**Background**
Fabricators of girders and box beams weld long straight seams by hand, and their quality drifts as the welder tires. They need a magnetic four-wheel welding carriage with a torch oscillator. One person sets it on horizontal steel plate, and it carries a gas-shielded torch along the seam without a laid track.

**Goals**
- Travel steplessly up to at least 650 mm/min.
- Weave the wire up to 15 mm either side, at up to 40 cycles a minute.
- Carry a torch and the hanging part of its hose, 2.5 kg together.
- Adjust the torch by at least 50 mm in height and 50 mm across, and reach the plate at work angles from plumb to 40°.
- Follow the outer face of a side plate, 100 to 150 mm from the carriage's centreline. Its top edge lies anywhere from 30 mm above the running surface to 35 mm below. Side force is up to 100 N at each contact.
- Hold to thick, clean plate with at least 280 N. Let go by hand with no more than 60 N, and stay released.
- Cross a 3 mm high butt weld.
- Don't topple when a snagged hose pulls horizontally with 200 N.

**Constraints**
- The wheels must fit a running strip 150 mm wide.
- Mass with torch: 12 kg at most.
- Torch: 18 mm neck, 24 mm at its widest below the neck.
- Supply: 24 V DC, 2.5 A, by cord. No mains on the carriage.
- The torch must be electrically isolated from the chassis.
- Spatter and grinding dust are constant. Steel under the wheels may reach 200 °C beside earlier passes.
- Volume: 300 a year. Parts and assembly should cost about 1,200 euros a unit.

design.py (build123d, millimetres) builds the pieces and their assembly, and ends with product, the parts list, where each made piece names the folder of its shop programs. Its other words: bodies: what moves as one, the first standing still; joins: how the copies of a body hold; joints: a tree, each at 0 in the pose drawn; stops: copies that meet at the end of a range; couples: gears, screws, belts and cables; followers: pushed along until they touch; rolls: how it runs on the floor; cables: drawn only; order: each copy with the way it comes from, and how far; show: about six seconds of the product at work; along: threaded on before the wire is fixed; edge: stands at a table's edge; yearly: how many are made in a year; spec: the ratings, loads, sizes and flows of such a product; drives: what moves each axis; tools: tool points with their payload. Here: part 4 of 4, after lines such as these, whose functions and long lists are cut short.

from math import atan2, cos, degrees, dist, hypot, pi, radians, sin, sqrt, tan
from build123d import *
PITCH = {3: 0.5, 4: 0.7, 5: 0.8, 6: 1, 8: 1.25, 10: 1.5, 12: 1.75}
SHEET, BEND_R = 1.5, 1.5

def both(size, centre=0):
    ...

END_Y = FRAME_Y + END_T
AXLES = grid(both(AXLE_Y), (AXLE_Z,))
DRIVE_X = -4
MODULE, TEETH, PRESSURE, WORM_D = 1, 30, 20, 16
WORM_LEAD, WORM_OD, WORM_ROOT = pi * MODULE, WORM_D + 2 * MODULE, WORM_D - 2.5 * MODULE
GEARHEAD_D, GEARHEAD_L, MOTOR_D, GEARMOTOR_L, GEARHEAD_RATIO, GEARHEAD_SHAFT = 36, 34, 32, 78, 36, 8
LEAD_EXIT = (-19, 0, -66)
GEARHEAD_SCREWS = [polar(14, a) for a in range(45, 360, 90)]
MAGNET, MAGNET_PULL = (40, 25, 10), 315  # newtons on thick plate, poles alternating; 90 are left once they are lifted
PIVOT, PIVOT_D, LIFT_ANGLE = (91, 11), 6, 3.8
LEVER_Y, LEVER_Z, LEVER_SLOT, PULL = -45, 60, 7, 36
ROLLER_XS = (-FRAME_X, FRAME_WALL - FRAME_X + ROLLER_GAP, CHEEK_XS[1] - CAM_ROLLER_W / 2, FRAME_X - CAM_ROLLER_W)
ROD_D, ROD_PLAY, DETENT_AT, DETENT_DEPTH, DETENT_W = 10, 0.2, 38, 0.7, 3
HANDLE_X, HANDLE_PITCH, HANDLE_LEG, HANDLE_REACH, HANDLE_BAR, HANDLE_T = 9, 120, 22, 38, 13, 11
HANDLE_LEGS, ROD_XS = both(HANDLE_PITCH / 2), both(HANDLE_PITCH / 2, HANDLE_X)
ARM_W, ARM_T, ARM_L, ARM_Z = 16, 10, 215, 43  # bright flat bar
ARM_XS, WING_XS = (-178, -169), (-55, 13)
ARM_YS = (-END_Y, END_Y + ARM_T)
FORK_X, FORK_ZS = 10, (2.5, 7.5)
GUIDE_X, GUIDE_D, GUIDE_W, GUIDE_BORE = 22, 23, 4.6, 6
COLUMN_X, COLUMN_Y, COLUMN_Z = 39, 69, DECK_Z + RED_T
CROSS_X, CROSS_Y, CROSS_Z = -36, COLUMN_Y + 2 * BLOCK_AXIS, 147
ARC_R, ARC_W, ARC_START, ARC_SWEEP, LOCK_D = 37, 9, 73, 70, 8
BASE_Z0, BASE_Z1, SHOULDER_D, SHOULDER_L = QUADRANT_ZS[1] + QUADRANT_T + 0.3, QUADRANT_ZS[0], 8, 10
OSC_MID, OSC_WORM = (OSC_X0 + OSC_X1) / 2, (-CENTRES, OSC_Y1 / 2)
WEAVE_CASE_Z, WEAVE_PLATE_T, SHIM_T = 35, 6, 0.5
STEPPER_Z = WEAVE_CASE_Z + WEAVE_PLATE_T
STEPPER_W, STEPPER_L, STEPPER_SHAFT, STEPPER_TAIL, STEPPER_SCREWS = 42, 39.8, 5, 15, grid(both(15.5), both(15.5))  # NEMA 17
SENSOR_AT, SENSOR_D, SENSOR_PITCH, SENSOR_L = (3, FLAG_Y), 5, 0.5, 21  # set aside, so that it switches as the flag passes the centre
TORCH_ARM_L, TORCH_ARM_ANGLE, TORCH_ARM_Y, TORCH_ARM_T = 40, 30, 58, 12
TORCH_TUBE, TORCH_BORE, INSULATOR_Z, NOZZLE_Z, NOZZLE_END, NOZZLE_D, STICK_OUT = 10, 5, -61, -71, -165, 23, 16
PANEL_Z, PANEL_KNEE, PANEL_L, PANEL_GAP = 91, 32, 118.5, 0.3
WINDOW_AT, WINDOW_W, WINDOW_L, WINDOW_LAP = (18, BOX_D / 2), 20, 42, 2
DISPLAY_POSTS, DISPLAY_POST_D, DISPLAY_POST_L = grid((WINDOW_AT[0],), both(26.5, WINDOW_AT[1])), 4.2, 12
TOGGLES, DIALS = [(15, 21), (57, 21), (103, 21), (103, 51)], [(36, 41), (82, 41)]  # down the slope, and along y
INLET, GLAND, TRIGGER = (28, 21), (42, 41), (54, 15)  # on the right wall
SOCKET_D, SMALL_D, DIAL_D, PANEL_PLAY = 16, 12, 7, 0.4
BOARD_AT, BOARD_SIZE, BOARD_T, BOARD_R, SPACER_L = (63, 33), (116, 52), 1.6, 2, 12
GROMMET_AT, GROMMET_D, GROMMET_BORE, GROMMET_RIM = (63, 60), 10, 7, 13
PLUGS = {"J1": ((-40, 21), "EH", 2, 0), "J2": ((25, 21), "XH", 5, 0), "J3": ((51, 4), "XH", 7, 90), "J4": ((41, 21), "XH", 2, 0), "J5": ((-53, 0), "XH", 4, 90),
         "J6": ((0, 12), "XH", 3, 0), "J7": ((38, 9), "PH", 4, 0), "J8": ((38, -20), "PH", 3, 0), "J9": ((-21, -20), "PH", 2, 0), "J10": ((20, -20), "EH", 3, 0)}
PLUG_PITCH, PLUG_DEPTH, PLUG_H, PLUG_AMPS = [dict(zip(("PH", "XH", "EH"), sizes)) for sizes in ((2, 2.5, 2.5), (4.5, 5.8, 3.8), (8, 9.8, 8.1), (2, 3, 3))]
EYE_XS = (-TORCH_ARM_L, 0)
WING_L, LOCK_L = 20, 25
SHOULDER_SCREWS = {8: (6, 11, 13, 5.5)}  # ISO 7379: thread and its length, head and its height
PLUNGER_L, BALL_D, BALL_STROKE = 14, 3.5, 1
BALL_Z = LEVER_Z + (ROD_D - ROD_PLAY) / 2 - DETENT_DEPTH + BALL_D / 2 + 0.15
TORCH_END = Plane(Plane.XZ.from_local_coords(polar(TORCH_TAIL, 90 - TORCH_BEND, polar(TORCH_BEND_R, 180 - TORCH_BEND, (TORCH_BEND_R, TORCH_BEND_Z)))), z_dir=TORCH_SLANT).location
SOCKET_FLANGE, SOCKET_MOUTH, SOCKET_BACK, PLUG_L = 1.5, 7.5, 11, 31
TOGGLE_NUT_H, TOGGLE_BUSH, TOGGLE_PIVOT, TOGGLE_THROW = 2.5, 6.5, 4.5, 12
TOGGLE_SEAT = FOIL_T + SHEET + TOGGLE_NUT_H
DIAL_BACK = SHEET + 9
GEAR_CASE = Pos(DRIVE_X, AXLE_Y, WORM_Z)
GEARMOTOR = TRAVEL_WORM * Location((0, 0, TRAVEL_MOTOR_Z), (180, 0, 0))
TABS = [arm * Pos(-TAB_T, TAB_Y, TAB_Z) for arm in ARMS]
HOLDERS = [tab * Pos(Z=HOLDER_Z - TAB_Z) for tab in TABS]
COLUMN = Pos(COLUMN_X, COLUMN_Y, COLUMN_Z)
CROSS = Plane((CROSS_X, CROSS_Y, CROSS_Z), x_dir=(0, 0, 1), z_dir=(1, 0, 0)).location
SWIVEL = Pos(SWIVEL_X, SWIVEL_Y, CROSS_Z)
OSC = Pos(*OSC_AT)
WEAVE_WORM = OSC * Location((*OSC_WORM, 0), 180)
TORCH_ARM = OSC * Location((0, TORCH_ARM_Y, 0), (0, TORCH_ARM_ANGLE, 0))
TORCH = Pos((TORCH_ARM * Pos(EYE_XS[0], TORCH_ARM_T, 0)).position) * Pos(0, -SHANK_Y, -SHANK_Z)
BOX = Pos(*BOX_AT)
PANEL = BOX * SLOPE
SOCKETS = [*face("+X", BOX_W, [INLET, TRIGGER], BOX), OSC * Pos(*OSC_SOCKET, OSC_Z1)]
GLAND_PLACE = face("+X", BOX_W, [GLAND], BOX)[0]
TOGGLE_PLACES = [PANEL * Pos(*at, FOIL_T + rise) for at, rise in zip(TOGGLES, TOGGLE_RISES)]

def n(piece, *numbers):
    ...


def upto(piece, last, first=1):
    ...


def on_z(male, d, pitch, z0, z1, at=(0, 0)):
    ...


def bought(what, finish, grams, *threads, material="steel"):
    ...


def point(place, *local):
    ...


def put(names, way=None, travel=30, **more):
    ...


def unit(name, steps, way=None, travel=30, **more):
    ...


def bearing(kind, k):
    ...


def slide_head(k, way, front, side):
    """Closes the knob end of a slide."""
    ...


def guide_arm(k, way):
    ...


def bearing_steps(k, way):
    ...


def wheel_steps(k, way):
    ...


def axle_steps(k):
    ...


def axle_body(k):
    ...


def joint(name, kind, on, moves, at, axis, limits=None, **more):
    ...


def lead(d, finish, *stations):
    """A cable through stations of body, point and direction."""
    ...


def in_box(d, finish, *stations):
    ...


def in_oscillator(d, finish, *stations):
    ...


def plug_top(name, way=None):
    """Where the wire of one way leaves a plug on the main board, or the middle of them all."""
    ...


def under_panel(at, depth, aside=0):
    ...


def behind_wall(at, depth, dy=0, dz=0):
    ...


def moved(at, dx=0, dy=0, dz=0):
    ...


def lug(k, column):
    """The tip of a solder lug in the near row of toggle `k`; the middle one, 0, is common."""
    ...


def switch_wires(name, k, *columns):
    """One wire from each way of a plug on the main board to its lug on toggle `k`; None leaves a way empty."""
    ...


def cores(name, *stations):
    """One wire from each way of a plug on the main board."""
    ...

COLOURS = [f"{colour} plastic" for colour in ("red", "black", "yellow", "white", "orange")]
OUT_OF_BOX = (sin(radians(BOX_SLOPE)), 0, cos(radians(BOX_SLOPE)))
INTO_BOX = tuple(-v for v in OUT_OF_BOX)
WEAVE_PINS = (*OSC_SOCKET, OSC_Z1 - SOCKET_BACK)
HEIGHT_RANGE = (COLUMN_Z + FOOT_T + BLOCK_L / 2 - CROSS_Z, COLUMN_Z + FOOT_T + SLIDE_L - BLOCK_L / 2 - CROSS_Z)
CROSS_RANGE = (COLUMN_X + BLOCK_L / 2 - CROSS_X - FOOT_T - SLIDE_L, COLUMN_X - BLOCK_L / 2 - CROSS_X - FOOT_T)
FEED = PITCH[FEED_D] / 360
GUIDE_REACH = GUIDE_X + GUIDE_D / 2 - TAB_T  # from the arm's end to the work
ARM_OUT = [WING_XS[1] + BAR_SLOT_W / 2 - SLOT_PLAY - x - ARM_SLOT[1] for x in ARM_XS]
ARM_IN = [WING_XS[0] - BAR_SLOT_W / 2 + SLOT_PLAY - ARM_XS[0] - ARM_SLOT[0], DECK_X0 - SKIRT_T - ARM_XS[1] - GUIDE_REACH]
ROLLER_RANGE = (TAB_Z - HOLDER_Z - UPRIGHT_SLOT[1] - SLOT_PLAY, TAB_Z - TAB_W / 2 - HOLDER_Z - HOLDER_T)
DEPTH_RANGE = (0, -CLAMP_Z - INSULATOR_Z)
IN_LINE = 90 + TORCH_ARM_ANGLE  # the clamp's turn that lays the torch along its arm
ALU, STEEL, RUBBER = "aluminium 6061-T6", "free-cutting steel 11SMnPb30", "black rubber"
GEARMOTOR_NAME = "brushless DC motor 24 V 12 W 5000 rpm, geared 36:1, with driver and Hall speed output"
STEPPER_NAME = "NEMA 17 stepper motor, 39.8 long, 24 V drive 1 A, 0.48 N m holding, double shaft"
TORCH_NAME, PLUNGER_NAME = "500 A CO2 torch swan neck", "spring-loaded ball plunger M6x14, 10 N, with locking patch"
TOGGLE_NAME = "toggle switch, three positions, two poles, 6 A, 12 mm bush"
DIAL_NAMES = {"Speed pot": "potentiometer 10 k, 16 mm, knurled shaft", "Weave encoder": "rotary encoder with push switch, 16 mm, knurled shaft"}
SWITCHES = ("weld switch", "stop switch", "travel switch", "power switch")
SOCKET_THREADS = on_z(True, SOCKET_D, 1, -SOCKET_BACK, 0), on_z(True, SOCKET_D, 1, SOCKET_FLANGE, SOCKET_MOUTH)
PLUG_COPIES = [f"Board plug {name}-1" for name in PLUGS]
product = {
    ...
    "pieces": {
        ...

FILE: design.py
        "Thrust washer": bought("brass washer ISO 7089 8.4x16x1.6, half hard", "brass", 2, material="brass"),  # greased; it bears a slide that is wound hard against its cap
        "Support ring": bought("support ring DIN 988 10x16x1.2", "steel", 1.1),
        "Retaining ring": bought("spiral retaining ring for a 15 shaft, 0.6 thick", "steel", 0.3),
        "Worm shim": bought("shim ring DIN 988 17x24x0.5", "steel", 0.9),
        "Spindle shim": bought("shim ring 12x16x1", "steel", 0.7),
        "Preload washer": bought("wave washer for a 24 mm bearing, 2 high when free, 50 N at 1", "blackened steel", 0.5, material="spring steel"),
        "Slide bush": bought("oil-filled sintered bronze bush 8x10x8", "bronze", 1.5, material="sintered bronze"),
        "Wheel key": bought("parallel key DIN 6885 A 3x3x10", "steel", 0.7),
        "Sprocket": bought("sprocket for size 15 chain, 18 teeth, 12 bore", "blackened steel", 18),
        "Chain": bought("roller chain size 15, 82 links", "blackened steel", 30),
        "Sprocket pin": bought("spring pin ISO 8752 2.5x18", "blackened steel", 0.5),
        "Rod pin": bought("spring pin ISO 8752 2.5x10", "blackened steel", 0.3),
        "Worm wheel pin": bought("spring pin ISO 8752 3x22", "blackened steel", 0.8),
        "Knob pin": bought("spring pin ISO 8752 2.5x24", "blackened steel", 0.6),
        "Flag pin": bought("spring pin ISO 8752 3x24", "blackened steel", 0.9),
        "Gearmotor": bought(GEARMOTOR_NAME, "steel", 330, *[on_z(False, 3, PITCH[3], 0, -6, at) for at in GEARHEAD_SCREWS]),
        "Gearmotor shaft": bought(GEARMOTOR_NAME, "steel", 20),
        "Stepper": bought(STEPPER_NAME, "blackened steel", 280, *[on_z(False, 3, PITCH[3], 0, -4.5, at) for at in STEPPER_SCREWS]),
        "Stepper shaft": bought(STEPPER_NAME, "steel", 12),
        "Magnet": bought("neodymium block magnet N42SH 40x25x10, for 150 C", "nickel", 75),
        "Plunger": bought(PLUNGER_NAME, "blackened steel", 2, on_z(True, 6, PITCH[6], 0, -PLUNGER_L)),
        "Plunger ball": bought(PLUNGER_NAME, "steel", 0.2),
        "Hose clip": bought("rubber-lined P-clip DIN 3016, 25x15, for the torch's hose", "zinc steel", 16),
        "Wing screw": bought("wing screw DIN 316 M5x20, light form", "zinc steel", 6, on_z(True, 5, PITCH[5], 0, -WING_L)),
        "Pivot screw": bought("shoulder screw ISO 7379 8x10 M6", "steel", 11, on_z(True, 6, PITCH[6], 0, -SHOULDER_SCREWS[SHOULDER_D][1])),
        "Spindle washer": bought("large washer DIN 9021 5.3", "zinc steel", 1.4),
        "Lock lever": bought("adjustable clamping lever M8x25", "#2c302e paint", 36, on_z(True, LOCK_D, PITCH[LOCK_D], 0, -LOCK_L), material="zinc"),
        "Star knob": bought("star knob 40 mm, steel bush, 6 bore, cross hole 2.5", "black plastic", 24, material="bakelite"),
        "Home switch": bought("inductive proximity switch M5x0.5, range 1.5 mm, 24 V NPN", "stainless steel", 6, on_z(True, SENSOR_D, SENSOR_PITCH, 0, -SENSOR_L)),
        "Torch neck": bought(TORCH_NAME, "copper", 190, on_z(True, TORCH_TUBE, 1, INSULATOR_Z, NOZZLE_Z), material="copper"),
        "Torch jacket": bought(TORCH_NAME, "black plastic", 35, material="bakelite"),
        "Torch insulator": bought("torch insulator 500 A", "black plastic", 30, on_z(False, TORCH_TUBE, 1, INSULATOR_Z, NOZZLE_Z), on_z(True, 20, 1, NOZZLE_Z, NOZZLE_Z - 10), material="bakelite"),
        "Gas nozzle": bought("gas nozzle 500 A", "#5c5650 metal", 80, on_z(False, 20, 1, NOZZLE_Z, NOZZLE_Z - 10), material="copper"),
        "Display": bought("three-digit LED display module TM1637, 5 V 0.3 W", "black plastic", 12, material="FR4"),
        "Toggle switch": bought(TOGGLE_NAME, "chrome", 12, on_z(True, SMALL_D, 0.75, -TOGGLE_SEAT, TOGGLE_BUSH), material="bakelite"),
        "Toggle lever": bought(TOGGLE_NAME, "chrome", 1.8, material="brass"),
        "Toggle nut": bought("panel nut M12x0.75", "chrome", 2, on_z(False, SMALL_D, 0.75, 0, TOGGLE_NUT_H)),
        "Toggle boot": bought("half boot for 12 mm toggle switch", RUBBER, 1, on_z(False, SMALL_D, 0.75, 0, 4.2), material="silicone"),
        **{name: bought(what, "zinc steel", 6, on_z(True, DIAL_D, 0.75, -SHEET, 5)) for name, what in DIAL_NAMES.items()},
        **{f"{name} shaft": bought(what, "aluminium", 1.1, material=ALU) for name, what in DIAL_NAMES.items()},
        "Dial nut": bought("panel nut M7x0.75", "zinc steel", 1, on_z(False, DIAL_D, 0.75, 0, 2)),
        "Dial knob": bought("fluted push-on knob 20 mm", "black plastic", 4, material="ABS"),
        "Supply inlet": bought("GX16 panel connector, 3 pins, 7 A", "nickel", 9, *SOCKET_THREADS, material="zinc"),
        "Trigger socket": bought("GX16 panel connector, 2 pins, 7 A", "nickel", 9, SOCKET_THREADS[0], material="zinc"),
        "Weave socket": bought("GX16 panel connector, 7 pins, 4 A", "nickel", 9, *SOCKET_THREADS, material="zinc"),
        "Socket nut": bought("panel nut M16x1", "nickel", 3, on_z(False, SOCKET_D, 1, 0, 3)),
        "Supply plug": bought("GX16 cable plug with cord grip, 3 poles, 7 A", "nickel", 14, on_z(False, SOCKET_D, 1, 2.5, SOCKET_MOUTH), material="zinc"),
        "Weave plug": bought("GX16 cable plug with cord grip, 7 poles, 4 A", "nickel", 14, on_z(False, SOCKET_D, 1, 2.5, SOCKET_MOUTH), material="zinc"),
        "Gland": {"bought": "GLAND M12", "finish": "black plastic"},
        "Wall nut": bought("gland lock nut M12x1.5", "black plastic", 1, on_z(False, SMALL_D, 1.5, 0, 3), material="PA6"),
        "Grommet": bought("rubber grommet 10x7", RUBBER, 0.4, material="rubber"),
        "Board spacer": bought("hexagon spacer M3x12, male and female", "brass", 2.6, on_z(True, 3, PITCH[3], 0, -8), on_z(False, 3, PITCH[3], SPACER_L, SPACER_L - 8), material="brass"),
        **{f"Board plug {name}": bought(f"JST {series} header with keyed plug, {ways} ways, {PLUG_AMPS[series]} A", "white plastic", round(0.03 * ways * PLUG_H[series], 1), material="PA6")
           for name, (_, series, ways, _) in PLUGS.items()},
    },
    "bodies": {
        "chassis": ["Frame-1"],
        "idler axle": axle_body(1),
        "drive axle": [*axle_body(2), "Worm wheel-1", "Worm wheel pin-1"],
        "travel worm": ["Travel worm-1", "Gearmotor shaft-1", "Travel set screw-1", "Small inner ring-1", "Worm inner ring-1", "Retaining ring-1"],
        "magnet": ["Magnet yoke-1", *upto("Magnet", 4), "Left cheek-1", "Right cheek-1", *n("Cheek screw")],
        "release": ["Release handle-1", *upto("Pull rod", 2), *upto("Rod pin", 2), "Lever shaft-1", *upto("Lever clip", 5), *upto("Cam inner ring", 4)],
        **{f"cam roller {k}": [f"Cam outer ring-{k}"] for k in range(1, 5)},
        **{f"detent {k}": [f"Plunger ball-{k}"] for k in (1, 2)},
        **{f"arm {k}": [f"Guide arm-{k}", f"Arm tab-{k}", f"Upright screw-{k}", f"Arm washer-{k + 4}"] for k in (1, 2)},
        **{f"upright {k}": [f"Upright-{k}", f"Roller holder-{k}", f"Roller pin-{k}", *n("Holder screw", 2 * k - 1, 2 * k)] for k in (1, 2)},
        **{f"roller {k}": [f"Guide roller-{k}"] for k in (1, 2)},
        **{name: [f"Feed screw-{k}", f"Thrust collar-{k}", f"Collar screw-{k}", f"Wave washer-{k}", f"Star knob-{k}", f"Knob pin-{k}", *n("Thrust washer", k, k + 2)]
           for k, name in ((1, "height screw"), (2, "cross screw"))},
        **{name: [f"Toggle lever-{k}"] for k, name in enumerate(SWITCHES, 1)},
        **{name.lower(): [f"{name} shaft-1", f"Dial knob-{k}"] for k, name in enumerate(DIAL_NAMES, 1)},
        "block": ["Cross block-1", *upto("Feed nut", 2), *upto("Slide bush", 8)],
        "cross slide": ["Cross body-1", "Foot cap-2", "Knob cap-2", *n("Guide bar", 3, 4), *upto("Knob cap screw", 8, 5), *n("Foot cap screw"), "Swivel base-1",
                        *n("Swivel screw"), *upto("Pivot screw", 2), "Lock washer-1", "Lock lever-1", "Gib-2", *upto("Gib screw", 8, 5)],
        "oscillator": ["Weave gear case-1", *upto("Quadrant", 2), "Hanger-1", "Weave motor plate-1", "Near plate-1", "Far plate-1", "Top plate-1", "Left cover-1", "Right cover-1", *upto("Cover washer", 2),
                       "Stepper-1", "Home switch-1", "Weave tail outer ring-1", "Weave head outer ring-1", "Worm shim-1",
                       "Spindle eccentric-1", *upto("Spindle outer ring", 2), "Preload washer-1", "Weave socket-1", "Socket nut-3", "Weave plug-1",
                       *[c for name in ("Hanger", "Mount", "Near plate", "Far plate", "Mid", "Left cover", "Right cover", "Stepper", "Stepper plate", "Eccentric") for c in n(name + " screw")]],
        "weave worm": ["Weave worm-1", "Stepper shaft-1", "Weave set screw-1", "Hand wheel-1", "Hand wheel screw-1", "Weave tail inner ring-1", "Weave head inner ring-1"],
        "spindle": ["Spindle-1", "Worm wheel-2", "Flag pin-1", "Spindle shim-1", *upto("Spindle inner ring", 2), "Spindle washer-1", "Spindle screw-1"],
        "torch arm": ["Torch arm-1", *n("Clamp screw")],
        "torch clamp": ["Torch clamp-1", *upto("Clamp sleeve", 2), "Thumb screw-1", "Spindle washer-2", "Spindle screw-2"],
        "torch": ["Torch neck-1", "Torch jacket-1", "Torch insulator-1", "Gas nozzle-1"],
    },
    "joins": [
        *[[f"Tyre-{k}", f"Wheel hub-{k}", "overmould"] for k in range(1, 5)],
        *[[f"Axle inner ring-{k}", f"Axle-{(k + 1) // 2}", "press"] for k in range(1, 5)],
        *[[f"Dowel-{k}", "Frame-1" if k < 3 else "Travel gear case-1", "press"] for k in range(1, 7)],
        *[[f"Magnet-{k}", "Magnet yoke-1", "glue"] for k in range(1, 5)],
        *[[plug, "Main board-1", "solder"] for plug in PLUG_COPIES],  # only the header is soldered; its plug pulls out
        *[[a, b, "press"] for k in (1, 2) for a, b in ((f"Sprocket pin-{k}", f"Axle-{k}"), (f"Knob pin-{k}", f"Feed screw-{k}"), (f"Rod pin-{k}", f"Pull rod-{k}"),
                                                      (f"Rod bush-{k}", "Handle plate-1"), (f"Display post-{k}", "Panel-1"))],
        ["Rod bush-3", "Left rod guide-1", "press"], ["Rod bush-4", "Right rod guide-1", "press"],
        ["Small inner ring-1", "Travel worm-1", "press"], ["Worm inner ring-1", "Travel worm-1", "press"], ["Weave head inner ring-1", "Weave worm-1", "press"],
        *[[bush, "Cross block-1", "press"] for bush in upto("Slide bush", 8)],
        *[[f"Guide bar-{k}", f"{cap}-{(k + 1) // 2}", "press"] for k in range(1, 5) for cap in ("Foot cap", "Knob cap")],
        ["Worm wheel pin-1", "Worm wheel-1", "press"], ["Flag pin-1", "Spindle-1", "press"],
        *[[f"Dial knob-{k}", f"{name} shaft-1", "press"] for k, name in enumerate(DIAL_NAMES, 1)],
        *[[f"Clinch nut-{k}", "Box shell-1" if k < 5 else "Panel-1", "press"] for k in range(1, 9)],
        *[[f"Arm tab-{k}", f"Guide arm-{k}", "weld"] for k in (1, 2)],  # TIG, a 3 mm fillet, before plating
        *[[a, b, "press"] for k in (1, 2) for a, b in ((f"Roller pin-{k}", f"Roller holder-{k}"), (f"Feed nut-{k}", "Cross block-1"))],
        ["Window-1", "Panel-1", "glue"], ["Panel foil-1", "Panel-1", "glue"],
    ],
    "joints": [
        joint("travel", "hinge", "chassis", "drive axle", (0, *AXLES[1]), "-X"),
        joint("idler axle", "hinge", "chassis", "idler axle", (0, *AXLES[0]), "-X"),
        joint("travel worm", "hinge", "chassis", "travel worm", point(GEAR_CASE), "-Y"),
        joint("release", "slide", "chassis", "release", (HANDLE_X, -END_Y, LEVER_Z), "-Y", (0, PULL), holds_by=["Plunger ball-1", "Pull rod-1"]),
        joint("magnet", "hinge", "chassis", "magnet", (DRIVE_X, *PIVOT), "-X", (0, LIFT_ANGLE + 0.1)),  # hangs on the lever shaft, whose stops end its swing
        *[joint(f"cam roller {k}", "hinge", "release", f"cam roller {k}", (x, LEVER_Y, LEVER_Z), "+X") for k, x in enumerate(ROLLER_XS, 1)],
        *[joint(f"detent {k + 1}", "slide", "chassis", f"detent {k + 1}", (x, DETENT_AT - END_Y, BALL_Z), "+Z", (0, BALL_STROKE)) for k, x in enumerate(ROD_XS)],  # sprung inside the plunger
        *[joint(f"arm {k + 1}", "slide", "chassis", f"arm {k + 1}", (WING_XS[0], ARM_YS[k], ARM_Z), "+X", (ARM_OUT[k], ARM_IN[k]),
                holds_by=[plate, f"Guide arm-{k + 1}"]) for k, plate in enumerate(("Handle plate-1", "End plate-1"))],
        *[joint(f"roller height {k + 1}", "slide", f"arm {k + 1}", f"upright {k + 1}", point(TABS[k]), "+Z", ROLLER_RANGE,
                holds_by=[f"Arm tab-{k + 1}", f"Upright-{k + 1}"]) for k in (0, 1)],
        *[joint(f"roller {k + 1}", "hinge", f"upright {k + 1}", f"roller {k + 1}", point(HOLDERS[k], GUIDE_X, 0, sum(FORK_ZS) / 2), "+Z") for k in (0, 1)],
        joint("height screw", "hinge", "chassis", "height screw", point(COLUMN), "-Z", [v / FEED for v in HEIGHT_RANGE]),
        joint("height", "slide", "chassis", "block", (COLUMN_X, COLUMN_Y, CROSS_Z), "+Z", HEIGHT_RANGE),
        joint("cross", "slide", "block", "cross slide", (COLUMN_X, CROSS_Y, CROSS_Z), "+X", CROSS_RANGE),
        joint("cross screw", "hinge", "cross slide", "cross screw", point(CROSS), "+X", [v / FEED for v in CROSS_RANGE]),
        joint("swivel", "hinge", "cross slide", "oscillator", point(SWIVEL), "+Z", (-ARC_SWEEP, 0), holds_by=["Lock lever-1", "Quadrant-1"]),
        joint("weave", "hinge", "oscillator", "spindle", point(OSC, 0, OSC_WORM[1], 0), "+Y", (-15, 15)),
        joint("weave worm", "hinge", "oscillator", "weave worm", point(WEAVE_WORM), "+Z"),
        joint("torch angle", "hinge", "spindle", "torch arm", point(TORCH_ARM, 0, TORCH_ARM_T / 2, 0), "+Y", holds_by=["Torch arm-1", "Spindle-1"]),
        joint("clamp angle", "hinge", "torch arm", "torch clamp", point(TORCH_ARM, EYE_XS[0], TORCH_ARM_T / 2, 0), "+Y", holds_by=["Torch arm-1", "Torch clamp-1"]),
        joint("torch depth", "slide", "torch clamp", "torch", point(TORCH), "+Z", DEPTH_RANGE, holds_by=["Clamp sleeve-1", "Torch jacket-1"]),
        *[joint(name, "hinge", "chassis", name, point(TOGGLE_PLACES[k], 0, 0, TOGGLE_PIVOT), "+Y", both(TOGGLE_THROW), holds_by=[f"Toggle lever-{k + 1}", f"Toggle switch-{k + 1}"])
          for k, name in enumerate(SWITCHES)],
        *[joint(name.lower(), "hinge", "chassis", name.lower(), point(PANEL, *at, 0), OUT_OF_BOX, limits) for name, at, limits in zip(DIAL_NAMES, DIALS, (both(150), None))],
    ],
    "stops": [
        *[{"joint": "release", "at": at, "between": ["Lever shaft-1", "Frame-1"]} for at in (0, PULL)],
        *[{"joint": name, "at": at, "between": ["Cross block-1", cap]} for name, limits, caps in (
            ("height", HEIGHT_RANGE, ("Foot cap-1", "Knob cap-1")), ("cross", CROSS_RANGE, ("Knob cap-2", "Foot cap-2"))) for at, cap in zip(limits, caps)],
        *[{"joint": "swivel", "at": at, "between": ["Quadrant-1", "Lock lever-1"]} for at in (-ARC_SWEEP, 0)],
        *[{"joint": "torch depth", "at": at, "between": [piece, "Clamp sleeve-1"]} for at, piece in zip(DEPTH_RANGE, ("Torch jacket-1", "Torch insulator-1"))],
        *[{"joint": f"arm {k}", "at": ARM_OUT[k - 1], "between": [f"Guide arm-{k}", f"Wing screw-{2 * k}"]} for k in (1, 2)],
        {"joint": "arm 1", "at": ARM_IN[0], "between": ["Guide arm-1", "Wing screw-1"]},
        {"joint": "arm 2", "at": ARM_IN[1], "between": ["Guide roller-2", "Spatter shield-1"]},
        *[{"joint": f"roller height {k}", "at": at, "between": [f"{moving}-{k}", f"{fixed}-{k}"]} for k in (1, 2)
          for at, (moving, fixed) in zip(ROLLER_RANGE, (("Upright", "Upright screw"), ("Roller holder", "Arm tab")))],
    ],
    "couples": [
        {"follows": "travel worm", "drive": "travel", "ratio": TEETH, "between": ["Travel worm-1", "Worm wheel-1"]},
        {"follows": "idler axle", "drive": "travel", "between": ["Sprocket-1", "Sprocket-2"], "belt": "Chain-1"},
        {"follows": "weave worm", "drive": "weave", "ratio": -TEETH, "between": ["Weave worm-1", "Worm wheel-2"]},
        {"follows": "height", "drive": "height screw", "ratio": FEED, "between": ["Feed nut-1", "Feed screw-1"]},
        {"follows": "cross", "drive": "cross screw", "ratio": FEED, "between": ["Feed nut-2", "Feed screw-2"]},
    ],
    "followers": [*[{"joint": f"detent {k}", "between": [f"Plunger ball-{k}", f"Pull rod-{k}"], "toward": -1} for k in (1, 2)],
                  {"joint": "magnet", "between": ["Right cheek-1", "Cam outer ring-3"], "toward": -1}],
    "rolls": {"along": [0, 1, 0], "wheels": [["travel", "Tyre-3"], ["idler axle", "Tyre-1"]], "driven_by": "travel"},
    # Each worm passes 45% when it runs and 28% as it starts, and locks itself; worms, chain and feed screws run in grease.
    # The controller notes the pull as a run starts (60 N on the level), and stops travel and arc if the motor stalls or the pull stays 60 N above that for 10 mm of wheel travel.
    # Weave: the stepper gives 0.42 N m at a crawl, x 30 x 0.285 = 3.6 N m to start the 2.5 that the hose asks at most, on the torch's tail; at 325 rpm 0.33 N m, x 30 x 0.45 = 4.4 against 2.9.
    "drives": [
        {"joint": "travel", "by": ["Gearmotor-1", "Gearmotor shaft-1"], "rated": 5.6, "peak": 8.9, "speed": round(5000 * 6 / GEARHEAD_RATIO / TEETH, 1), "brake": False},
        {"joint": "weave", "by": ["Stepper-1", "Stepper shaft-1"], "rated": 3.6, "peak": 4.4, "speed": 65, "brake": False},
    ],
    "tools": [{"on": "Gas nozzle-1", "at": point(TORCH, 0, 0, NOZZLE_END - STICK_OUT), "payload_kg": 2.5}],  # the hose hangs on the torch's tail, not at the wire's tip
    # It runs along the edge of a girder: the guide rollers bear on the outside of the side plate, which stands proud of the running surface, and can be let down past it.
    "edge": [-1, 0, -(ARM_XS[1] + GUIDE_REACH) - 0.5],
    # Rails; the carriage carries no mains
    #   24 V, 2.5 A: from a sealed class II supply at the far end of the cord, through the inlet and the power switch (toggle 4) to J1, fuse F1 and diode D3.
    #     Travel takes 0.45 A (0.7 at its peak), weave 0.7 A, the rest 0.1 A.
    #   24 V run: through J10 and the stop switch (toggle 2). Stop cuts both motors and the arc relay, whatever the controller does.
    #   5 V, 1 A: converter U1, for the controller, the display, the dials and the mode pins of the stepper driver.
    #     It takes up to 42 V, so it outlasts what surge diode D4 lets through from the cord or a braking motor.
    # Loads and inputs
    #   Travel motor: its own driver; 24 V run, ground through the overload shunt, PWM, direction and Hall speed signal on J2.
    #     Amplifier U3 raises the shunt's voltage 20 times: 60 N at 150 mm/min is 22 counts. The Hall signal has a series resistor and a filter.
    #   Weave stepper: DRV8825 driver A1 on 24 V run, 1 A a phase (1.4 at the crest), on J3; through the gland, the 7-core cable and the weave socket.
    #   Home switch: 24 V, ground and its signal on J3, in the same cable, whose screen ends on J3's ground. Filter and optocoupler U4 bear 24 V on that core.
    #   The seam's length can be set on the encoder, so that the run ends before a stiffener or the plate's end.
    #   Torch trigger: contact of relay K1 on J4, to the trigger socket.
    #   Display J5, speed pot J6, weave encoder J7, forward or reverse (toggle 3) J8, weld or dry run (toggle 1) J9. No brakes: both worms lock.
    #   With toggle 3 in its middle the controller halts travel, fills the crater, drops the arc and centres the weave.
    #   After the stop switch or an overload, nothing moves until toggle 3 has been back to its middle.
    "cables": [
        lead(7, RUBBER, ("chassis", point(SOCKETS[0], 0, 0, PLUG_L - 3), "+X"), ("chassis", [143, -104, 89], (0.6, -0.65, -0.45)), ("chassis", [162, -165, 52], (0.1, -0.75, -0.65)),
             ("chassis", [150, -205, 14], (-0.6, -0.6, -0.5)), ("chassis", [109, -235, 3.6], (-0.8, -0.55, 0)), ("chassis", [38, -281, 3.6], (-0.75, -0.65, 0)), ("chassis", [2, -328, 3.6], (-0.4, -0.9, 0))),
        lead(6, RUBBER, ("oscillator", point(SOCKETS[2], 0, 0, PLUG_L - 3), "+Z"), ("oscillator", point(SOCKETS[2], 0, 0, PLUG_L + 21), "+Z"),
             ("oscillator", [-61, 129, 370], (-0.25, -1, 0)), ("oscillator", [-68, 102, 329], (0.05, -0.25, -1)),
             ("oscillator", [-48, 68, 213], (0.4, -0.4, -0.8)), ("chassis", [-9, 42, 171], (0.8, -0.45, -0.35)), ("chassis", [47, 18, 152], (0.85, -0.45, -0.25)),
             ("chassis", [112, -20, 140], (0.8, -0.55, -0.15)), ("chassis", [135, -48, 128], (0, -1, -0.35)), ("chassis", point(GLAND_PLACE, 0, 0, 22), "-X"), ("chassis", point(GLAND_PLACE, 0, 0, -8), "-X")),
        # 24 V, 0.33 mm2 (AWG 22, for JST EH contacts): plus through the power switch, minus straight to the board
        in_box(1.4, COLOURS[0], (behind_wall(INLET, SOCKET_BACK, 2, 3), "-X"), ((129, 38, 28), (-0.3, 1, 0.5)), (lug(4, 0), OUT_OF_BOX)),
        in_box(1.4, COLOURS[0], (lug(4, -1), INTO_BOX), ((108, 62, 41), (-1, 0.3, 0)), ((36, 62, 44), (-1, -0.2, 0)), (plug_top("J1", 0), "-Z")),
        in_box(1.4, COLOURS[1], (behind_wall(INLET, SOCKET_BACK, 2, -3), "-X"), ((127, 44, 22), (-0.1, 1, 0.3)), ((110, 66, 37), (-1, 0.2, 0.1)),
               ((40, 66, 41), (-1, -0.2, 0)), (plug_top("J1", 1), "-Z")),
        # Travel motor, through the grommet and the deck
        in_box(3.2, "grey plastic", (plug_top("J2"), "+Z"), ((75.5, 58.5, 37.5), (-1, 0.35, 0)), ((63, 62.5, 24), "-Z"), (moved((*GROMMET_AT, 8), dy=1.4), "-Z"), (moved((*GROMMET_AT, -2), dy=1.4), "-Z"),
               (moved((*GROMMET_AT, -13), dy=12.5), "+Y"), (point(BOX.inverse() * GEARMOTOR, *LEAD_EXIT), "+Y")),
        # Oscillator: from its socket to the stepper and the home switch; the seven cores from the gland are one bundle
        in_box(2.5, "grey plastic", (behind_wall(GLAND, 8), "-X"), ((126, 38, 39), (-1, -0.2, -0.2)), (plug_top("J3"), "-Z")),
        *[in_oscillator(1.2, colour, (moved(WEAVE_PINS, dy=1.4 * k - 4), "-Z"), ((OSC_WORM[0] + STEPPER_W / 2, OSC_WORM[1] + 1.4 * k - 4, STEPPER_Z + 20), "-X")) for k, colour in enumerate(COLOURS[:4])],
        *[in_oscillator(1, colour, (moved(WEAVE_PINS, 1.2 * k - 1.2, 3), "-Z"), ((SENSOR_AT[0] + 1.2 * k - 1.2, SENSOR_AT[1], WEAVE_CASE_Z + 9), "-Z")) for k, colour in enumerate(COLOURS[:3])],
        # Torch trigger and the panel
        *cores("J4", ((113, 54, 33), "+X"), ((126, 54, 22), (0.6, 0, -0.8)), (behind_wall(TRIGGER, SOCKET_BACK), "+X")),
        *cores("J5", ((*WINDOW_AT, PANEL_Z - DISPLAY_POST_L - BOARD_T), "+Z")),
        *[core for name, at in zip(("J6", "J7"), DIALS) for core in cores(name, (under_panel(at, DIAL_BACK, -2), OUT_OF_BOX))],
        *switch_wires("J8", 3, -1, 1, 0), *switch_wires("J9", 1, -1, 0), *switch_wires("J10", 2, -1, None, 0),
    ],
    "order": [
        put("Frame-1"),
        *unit("drive axle", [*axle_steps(2), put("Worm wheel-1", "-X", 80), put("Worm wheel pin-1", "+Z")], "-Z", 50), *bearing_steps(3, "-X"), *bearing_steps(4, "+X"),

        *unit("magnet", [put("Magnet yoke-1"), put(upto("Magnet", 4), "-Z"), put("Left cheek-1", "-X"), put(upto("Cheek screw", 3), "-X"),
                         put("Right cheek-1", "+X"), put(upto("Cheek screw", 6, 4), "+X")], "-Z", 80),
        put("Pivot spacer-1", "-Z"), put("Pivot pin-1", "+X", 80),
        *unit("idler axle", axle_steps(1), "-Z", 50), *bearing_steps(1, "-X"), *bearing_steps(2, "+X"),
        *[step for k in range(1, 5) for step in wheel_steps(k, "+X" if k % 2 == 0 else "-X")],
        put("Chain-1", in_place="opened"),
        put("Chain tensioner-1", "+Z", 40), put("Tensioner screw-1", "+X"),
        *unit("left guide", [put("Left rod guide-1"), put("Rod bush-3", "-Y")], "-X"), put(upto("Rod guide screw", 2), "-X"),
        *unit("right guide", [put("Right rod guide-1"), put("Rod bush-4", "-Y")], "+X"), put(n("Rod guide screw", 3, 4), "+X"),
        *unit("handle end", [put("Handle plate-1"), put(upto("Rod bush", 2), "+Y"), put("Carrying handle-1", "-Y"), put(n("Handle screw"), "+Y")], "-Y"),
        put(upto("End screw", 4), "-Y"), put("End plate-1", "+Y"), put(upto("End screw", 8, 5), "+Y"),
        *guide_arm(1, "-Y"),
        *unit("release", [put("Release handle-1"), put(upto("Pull rod", 2), "+Y"), put(upto("Rod pin", 2), "-Z")], "-Y", 140),
        *[put(bearing("Cam", k), path=[[6 * side, 0, 0], [0, 0, 30]]) for k, side in enumerate((-1, 1, -1, 1), 1)],
        put("Lever shaft-1", "+X", 150), put(upto("Lever clip", 5), "+Z"),
        put(upto("Dowel", 2), "+Z"),
        *unit("deck", [
            put("Travel gear case-1"), put(n("Dowel", 5, 6), "-Y"),
            *unit("travel worm", [put("Travel worm-1"), put(bearing("Small", 1), "+Y"), put(bearing("Worm", 1), "-Y"), put("Retaining ring-1", in_place="wound")], "-Y", 60),
            *unit("gearmotor", [put(["Gearmotor-1", "Gearmotor shaft-1"]), put("Travel motor plate-1", "+Y"), put(n("Gearhead screw"), "+Y")], "-Y"),
            put(n("Motor plate screw"), "-Y", 20), put("Travel set screw-1", "-Z"), put(n("Dowel", 3, 4), "+Z"), put("Deck-1", "+Z"), put(n("Gear case screw"), "+Z")], "+Z", 60),
        put(n("Deck screw"), "+Z"),
        *[put([f"Plunger-{k}", f"Plunger ball-{k}"], "+Z") for k in (1, 2)],
        put("Bottom cover-1", "-Z"), *[put(n("Bottom screw", 2 * k - 1, 2 * k), way) for k, way in enumerate(("-X", "+X", "-Y", "+Y"), 1)],
        put("Spatter shield-1", "-X"), put(upto("Skirt washer", 3), "-X"), put(upto("Skirt screw", 3), "-X"),
        put("Apron-1", "+X"), put(upto("Skirt washer", 6, 4), "+X"), put(upto("Skirt screw", 6, 4), "+X"), put("Hose clip-1", "+Z", 40), put("Hose clip screw-1", "+Z"),
        *unit("column", [
            put("Cross block-1"), put("Feed nut-1", "-Z"), put("Feed nut-2", "-X"),
            *[put(n("Slide bush", 2 * k - 1, 2 * k), way) for k, way in enumerate(("-Z", "+Z", "-X", "+X"), 1)],
            put("Feed screw-1", "+Z", 90), put(upto("Guide bar", 2), "+Z", 90), put("Foot cap-1", "-Z"), put("Column body-1", "-Y", 40), put(upto("Gib screw", 4), "+X"),
            put("Insulating block-1", "-Z"), put(n("Column screw"), "-Z", 40), *slide_head(1, "+Z", "+Y", "+X")], "+Z"),
        put(n("Insulator screw"), "+Z"),
        put("Feed screw-2", "+X", 120), put(n("Guide bar", 3, 4), "+X", 120), put("Foot cap-2", "-X"),
        *unit("cross body", [put("Cross body-1"), put(upto("Gib screw", 8, 5), "-Z")], "+Y", 40),
        put(n("Foot cap screw"), "-X"), *slide_head(2, "+X", "-Y", "+Z"),
        *unit("swivel", [put("Swivel base-1"), put("Quadrant-1", "+Z"), put("Pivot screw-1", "+Z"), put("Quadrant-2", "-Z"), put("Pivot screw-2", "-Z"),
                         put("Hanger-1", "-X"), put(n("Hanger screw"), "-X")], "+Y"),
        put(n("Swivel screw"), "+Y", 50),
        *unit("oscillator", [
            put("Weave gear case-1"), put(bearing("Weave tail", 1), "+Z", 60),
            *unit("spindle", [put("Spindle-1"), put(bearing("Spindle", 2), "-Y", 60), put("Spindle eccentric-1", "-Y", 60), put("Preload washer-1", "-Y", 40),
                              put(bearing("Spindle", 1), "-Y", 40), put("Spindle shim-1", "-Y"), put("Worm wheel-2", "-Y"), put("Flag pin-1", "+Z")], "+Y", 45),
            put("Far plate-1", "+Y", 60), put(upto("Far plate screw", 4), "+Y"),
            *unit("weave worm", [put("Weave worm-1"), put(bearing("Weave head", 1), "+Z")], "+Z", 60, lead=WORM_LEAD, at=point(WEAVE_WORM)),
            put("Worm shim-1", "+Z", 60), put("Home switch-1", "+Z", 80),
            *unit("stepper", [put(["Stepper-1", "Stepper shaft-1"]), put("Weave motor plate-1", "-Z"), put(n("Stepper screw"), "-Z")], "+Z", 80),
            put(n("Stepper plate screw"), "+Z", 60), put("Weave set screw-1", "-X"), put("Eccentric screw-1", "-Z"),
            *unit("top plate", [put("Top plate-1"), put("Weave socket-1", "+Z"), put("Socket nut-3", "-Z")], "+Z"),
            put([*n("Far plate screw", 5, 6), "Mid screw-2"], "+Y"), put("Near plate-1", "-Y"), put([*n("Near plate screw"), "Mid screw-1"], "-Y"),
            put("Left cover-1", "-X"), put(n("Left cover screw"), "-X"), put("Right cover-1", "+X"), put(upto("Cover washer", 2), "+X"), put(n("Right cover screw"), "+X"),
            put("Hand wheel-1", "+Z"), put("Hand wheel screw-1", "-X")], "-X"),
        put(n("Mount screw"), "+X", 20), put("Lock washer-1", "+Z"), put("Lock lever-1", "+Z"),
        *unit("torch arm", [put("Torch clamp-1"), put("Torch arm-1", "-Y"), put("Spindle washer-2", "-Y"), put("Spindle screw-2", "-Y")], "+Y"),
        put("Spindle washer-1", "+Y"), put("Spindle screw-1", "+Y"),
        *[put(f"Clamp screw-{k}", (side * cos(radians(TORCH_ARM_ANGLE)), 0, -side * sin(radians(TORCH_ARM_ANGLE))), 25) for k, side in ((1, -1), (2, 1))],
        *unit("torch", [put(["Torch neck-1", "Torch jacket-1"]), put("Torch insulator-1", "-Z", 120), put("Gas nozzle-1", "-Z", 100),
                        put("Clamp sleeve-1", "+Y"), put("Clamp sleeve-2", "-Y")], "+Z", 210),
        put("Thumb screw-1", "+Y"),
        *unit("box", [put("Box shell-1"), put(n("Clinch nut", 1, 2), "+Y", 10), put(n("Clinch nut", 3, 4), "-Y", 10),
                      put(["Supply inlet-1", "Trigger socket-1", "Gland-1"], "+X"), put([*upto("Socket nut", 2), "Wall nut-1"], "-X", 25), put("Grommet-1", "+Z")], "+Z"),
        put(upto("Board spacer", 4), "+Z", 110),
        *unit("board", [put("Main board-1"), put(PLUG_COPIES, "+Z")], "+Z", 80), put(n("Board screw"), "+Z", 80),
        *unit("panel", [
            put("Panel-1"), put(n("Clinch nut", 5, 6), "+Y", 10), put(n("Clinch nut", 7, 8), "-Y", 10),
            put(upto("Display post", 2), "+Z"), put("Panel foil-1", "+Z"), put("Window-1", "-Z"), put("Display-1", "-Z"), put(n("Display screw"), "-Z"),
            *[step for k in (1, 2, 3) for step in unit(f"toggle {k}", [put([f"Toggle switch-{k}", f"Toggle lever-{k}"]), put(f"Toggle nut-{k + 4}", OUT_OF_BOX)], INTO_BOX)],
            put(["Toggle switch-4", "Toggle lever-4"], INTO_BOX), put("Toggle nut-8", OUT_OF_BOX), *[put([f"{name}-1", f"{name} shaft-1"], INTO_BOX) for name in DIAL_NAMES],
            *[put(names, OUT_OF_BOX) for names in ([*upto("Toggle nut", 4), *upto("Dial nut", 2)], [*upto("Toggle boot", 4), *upto("Dial knob", 2)])]], "+Z", 60),
        put("Box cover-2", "+Y", 20), put(upto("Box screw", 8, 5), "+Y", 15), put("Box cover-1", "-Y"), put(upto("Box screw", 4), "-Y"),
        put("Weave plug-1", "+Z"), put("Supply plug-1", "+X"), *guide_arm(2, "+Y"),
    ],
    "show": [
        {"move": {"height screw": 28 / FEED, "cross screw": 20 / FEED, "torch depth": 30}, "seconds": 0.8},
        {"move": {"torch angle": -IN_LINE, "clamp angle": IN_LINE, "cross screw": -15 / FEED}, "seconds": 1},
        {"move": {**dict.fromkeys(SWITCHES, TOGGLE_THROW), "travel switch": -TOGGLE_THROW, "speed pot": 60}, "seconds": 0.3},
        *[{"move": {"travel": -60 * (k + 1), "weave": 10 * (-1) ** k}, "seconds": 0.7, "steady": True} for k in range(6)],
        {"move": {"travel": -390, "weave": 0, "travel switch": 0}, "seconds": 0.4},
        {"move": {"release": PULL}, "seconds": 0.5},
    ],
    "spec": {
        "grams": 9600,
        "volts": 24, "watts": 36,
        "flows": [{"of": "CO2", "bar": 0.3, "in": point(TORCH * TORCH_END, 0, 0, -2), "out": point(TORCH, 6.5, 0, NOZZLE_END + 4), "bore": 2}],
        "work": [
            {"drive": "height screw", "by": "hand", "out": "height", "travel": HEIGHT_RANGE[1] - HEIGHT_RANGE[0], "newtons": 55},
            {"drive": "cross screw", "by": "hand", "out": "cross", "travel": CROSS_RANGE[1] - CROSS_RANGE[0], "newtons": 55},
            {"drive": "release", "by": "arm", "out": "magnet", "travel": LIFT_ANGLE, "newtons": round(MAGNET_PULL * PIVOT[0])},
        ],
        "loads": [{"on": "Torch neck-1", "newtons": 25}, {"on": "Magnet yoke-1", "newtons": MAGNET_PULL}, {"on": "Guide roller-1", "newtons": 100, "way": [-1, 0, 0]},
                  *[{"on": handle, "newtons": 250, "way": [0, -1, 0]} for handle in ("Carrying handle-1", "Release handle-1")]],
    },
}
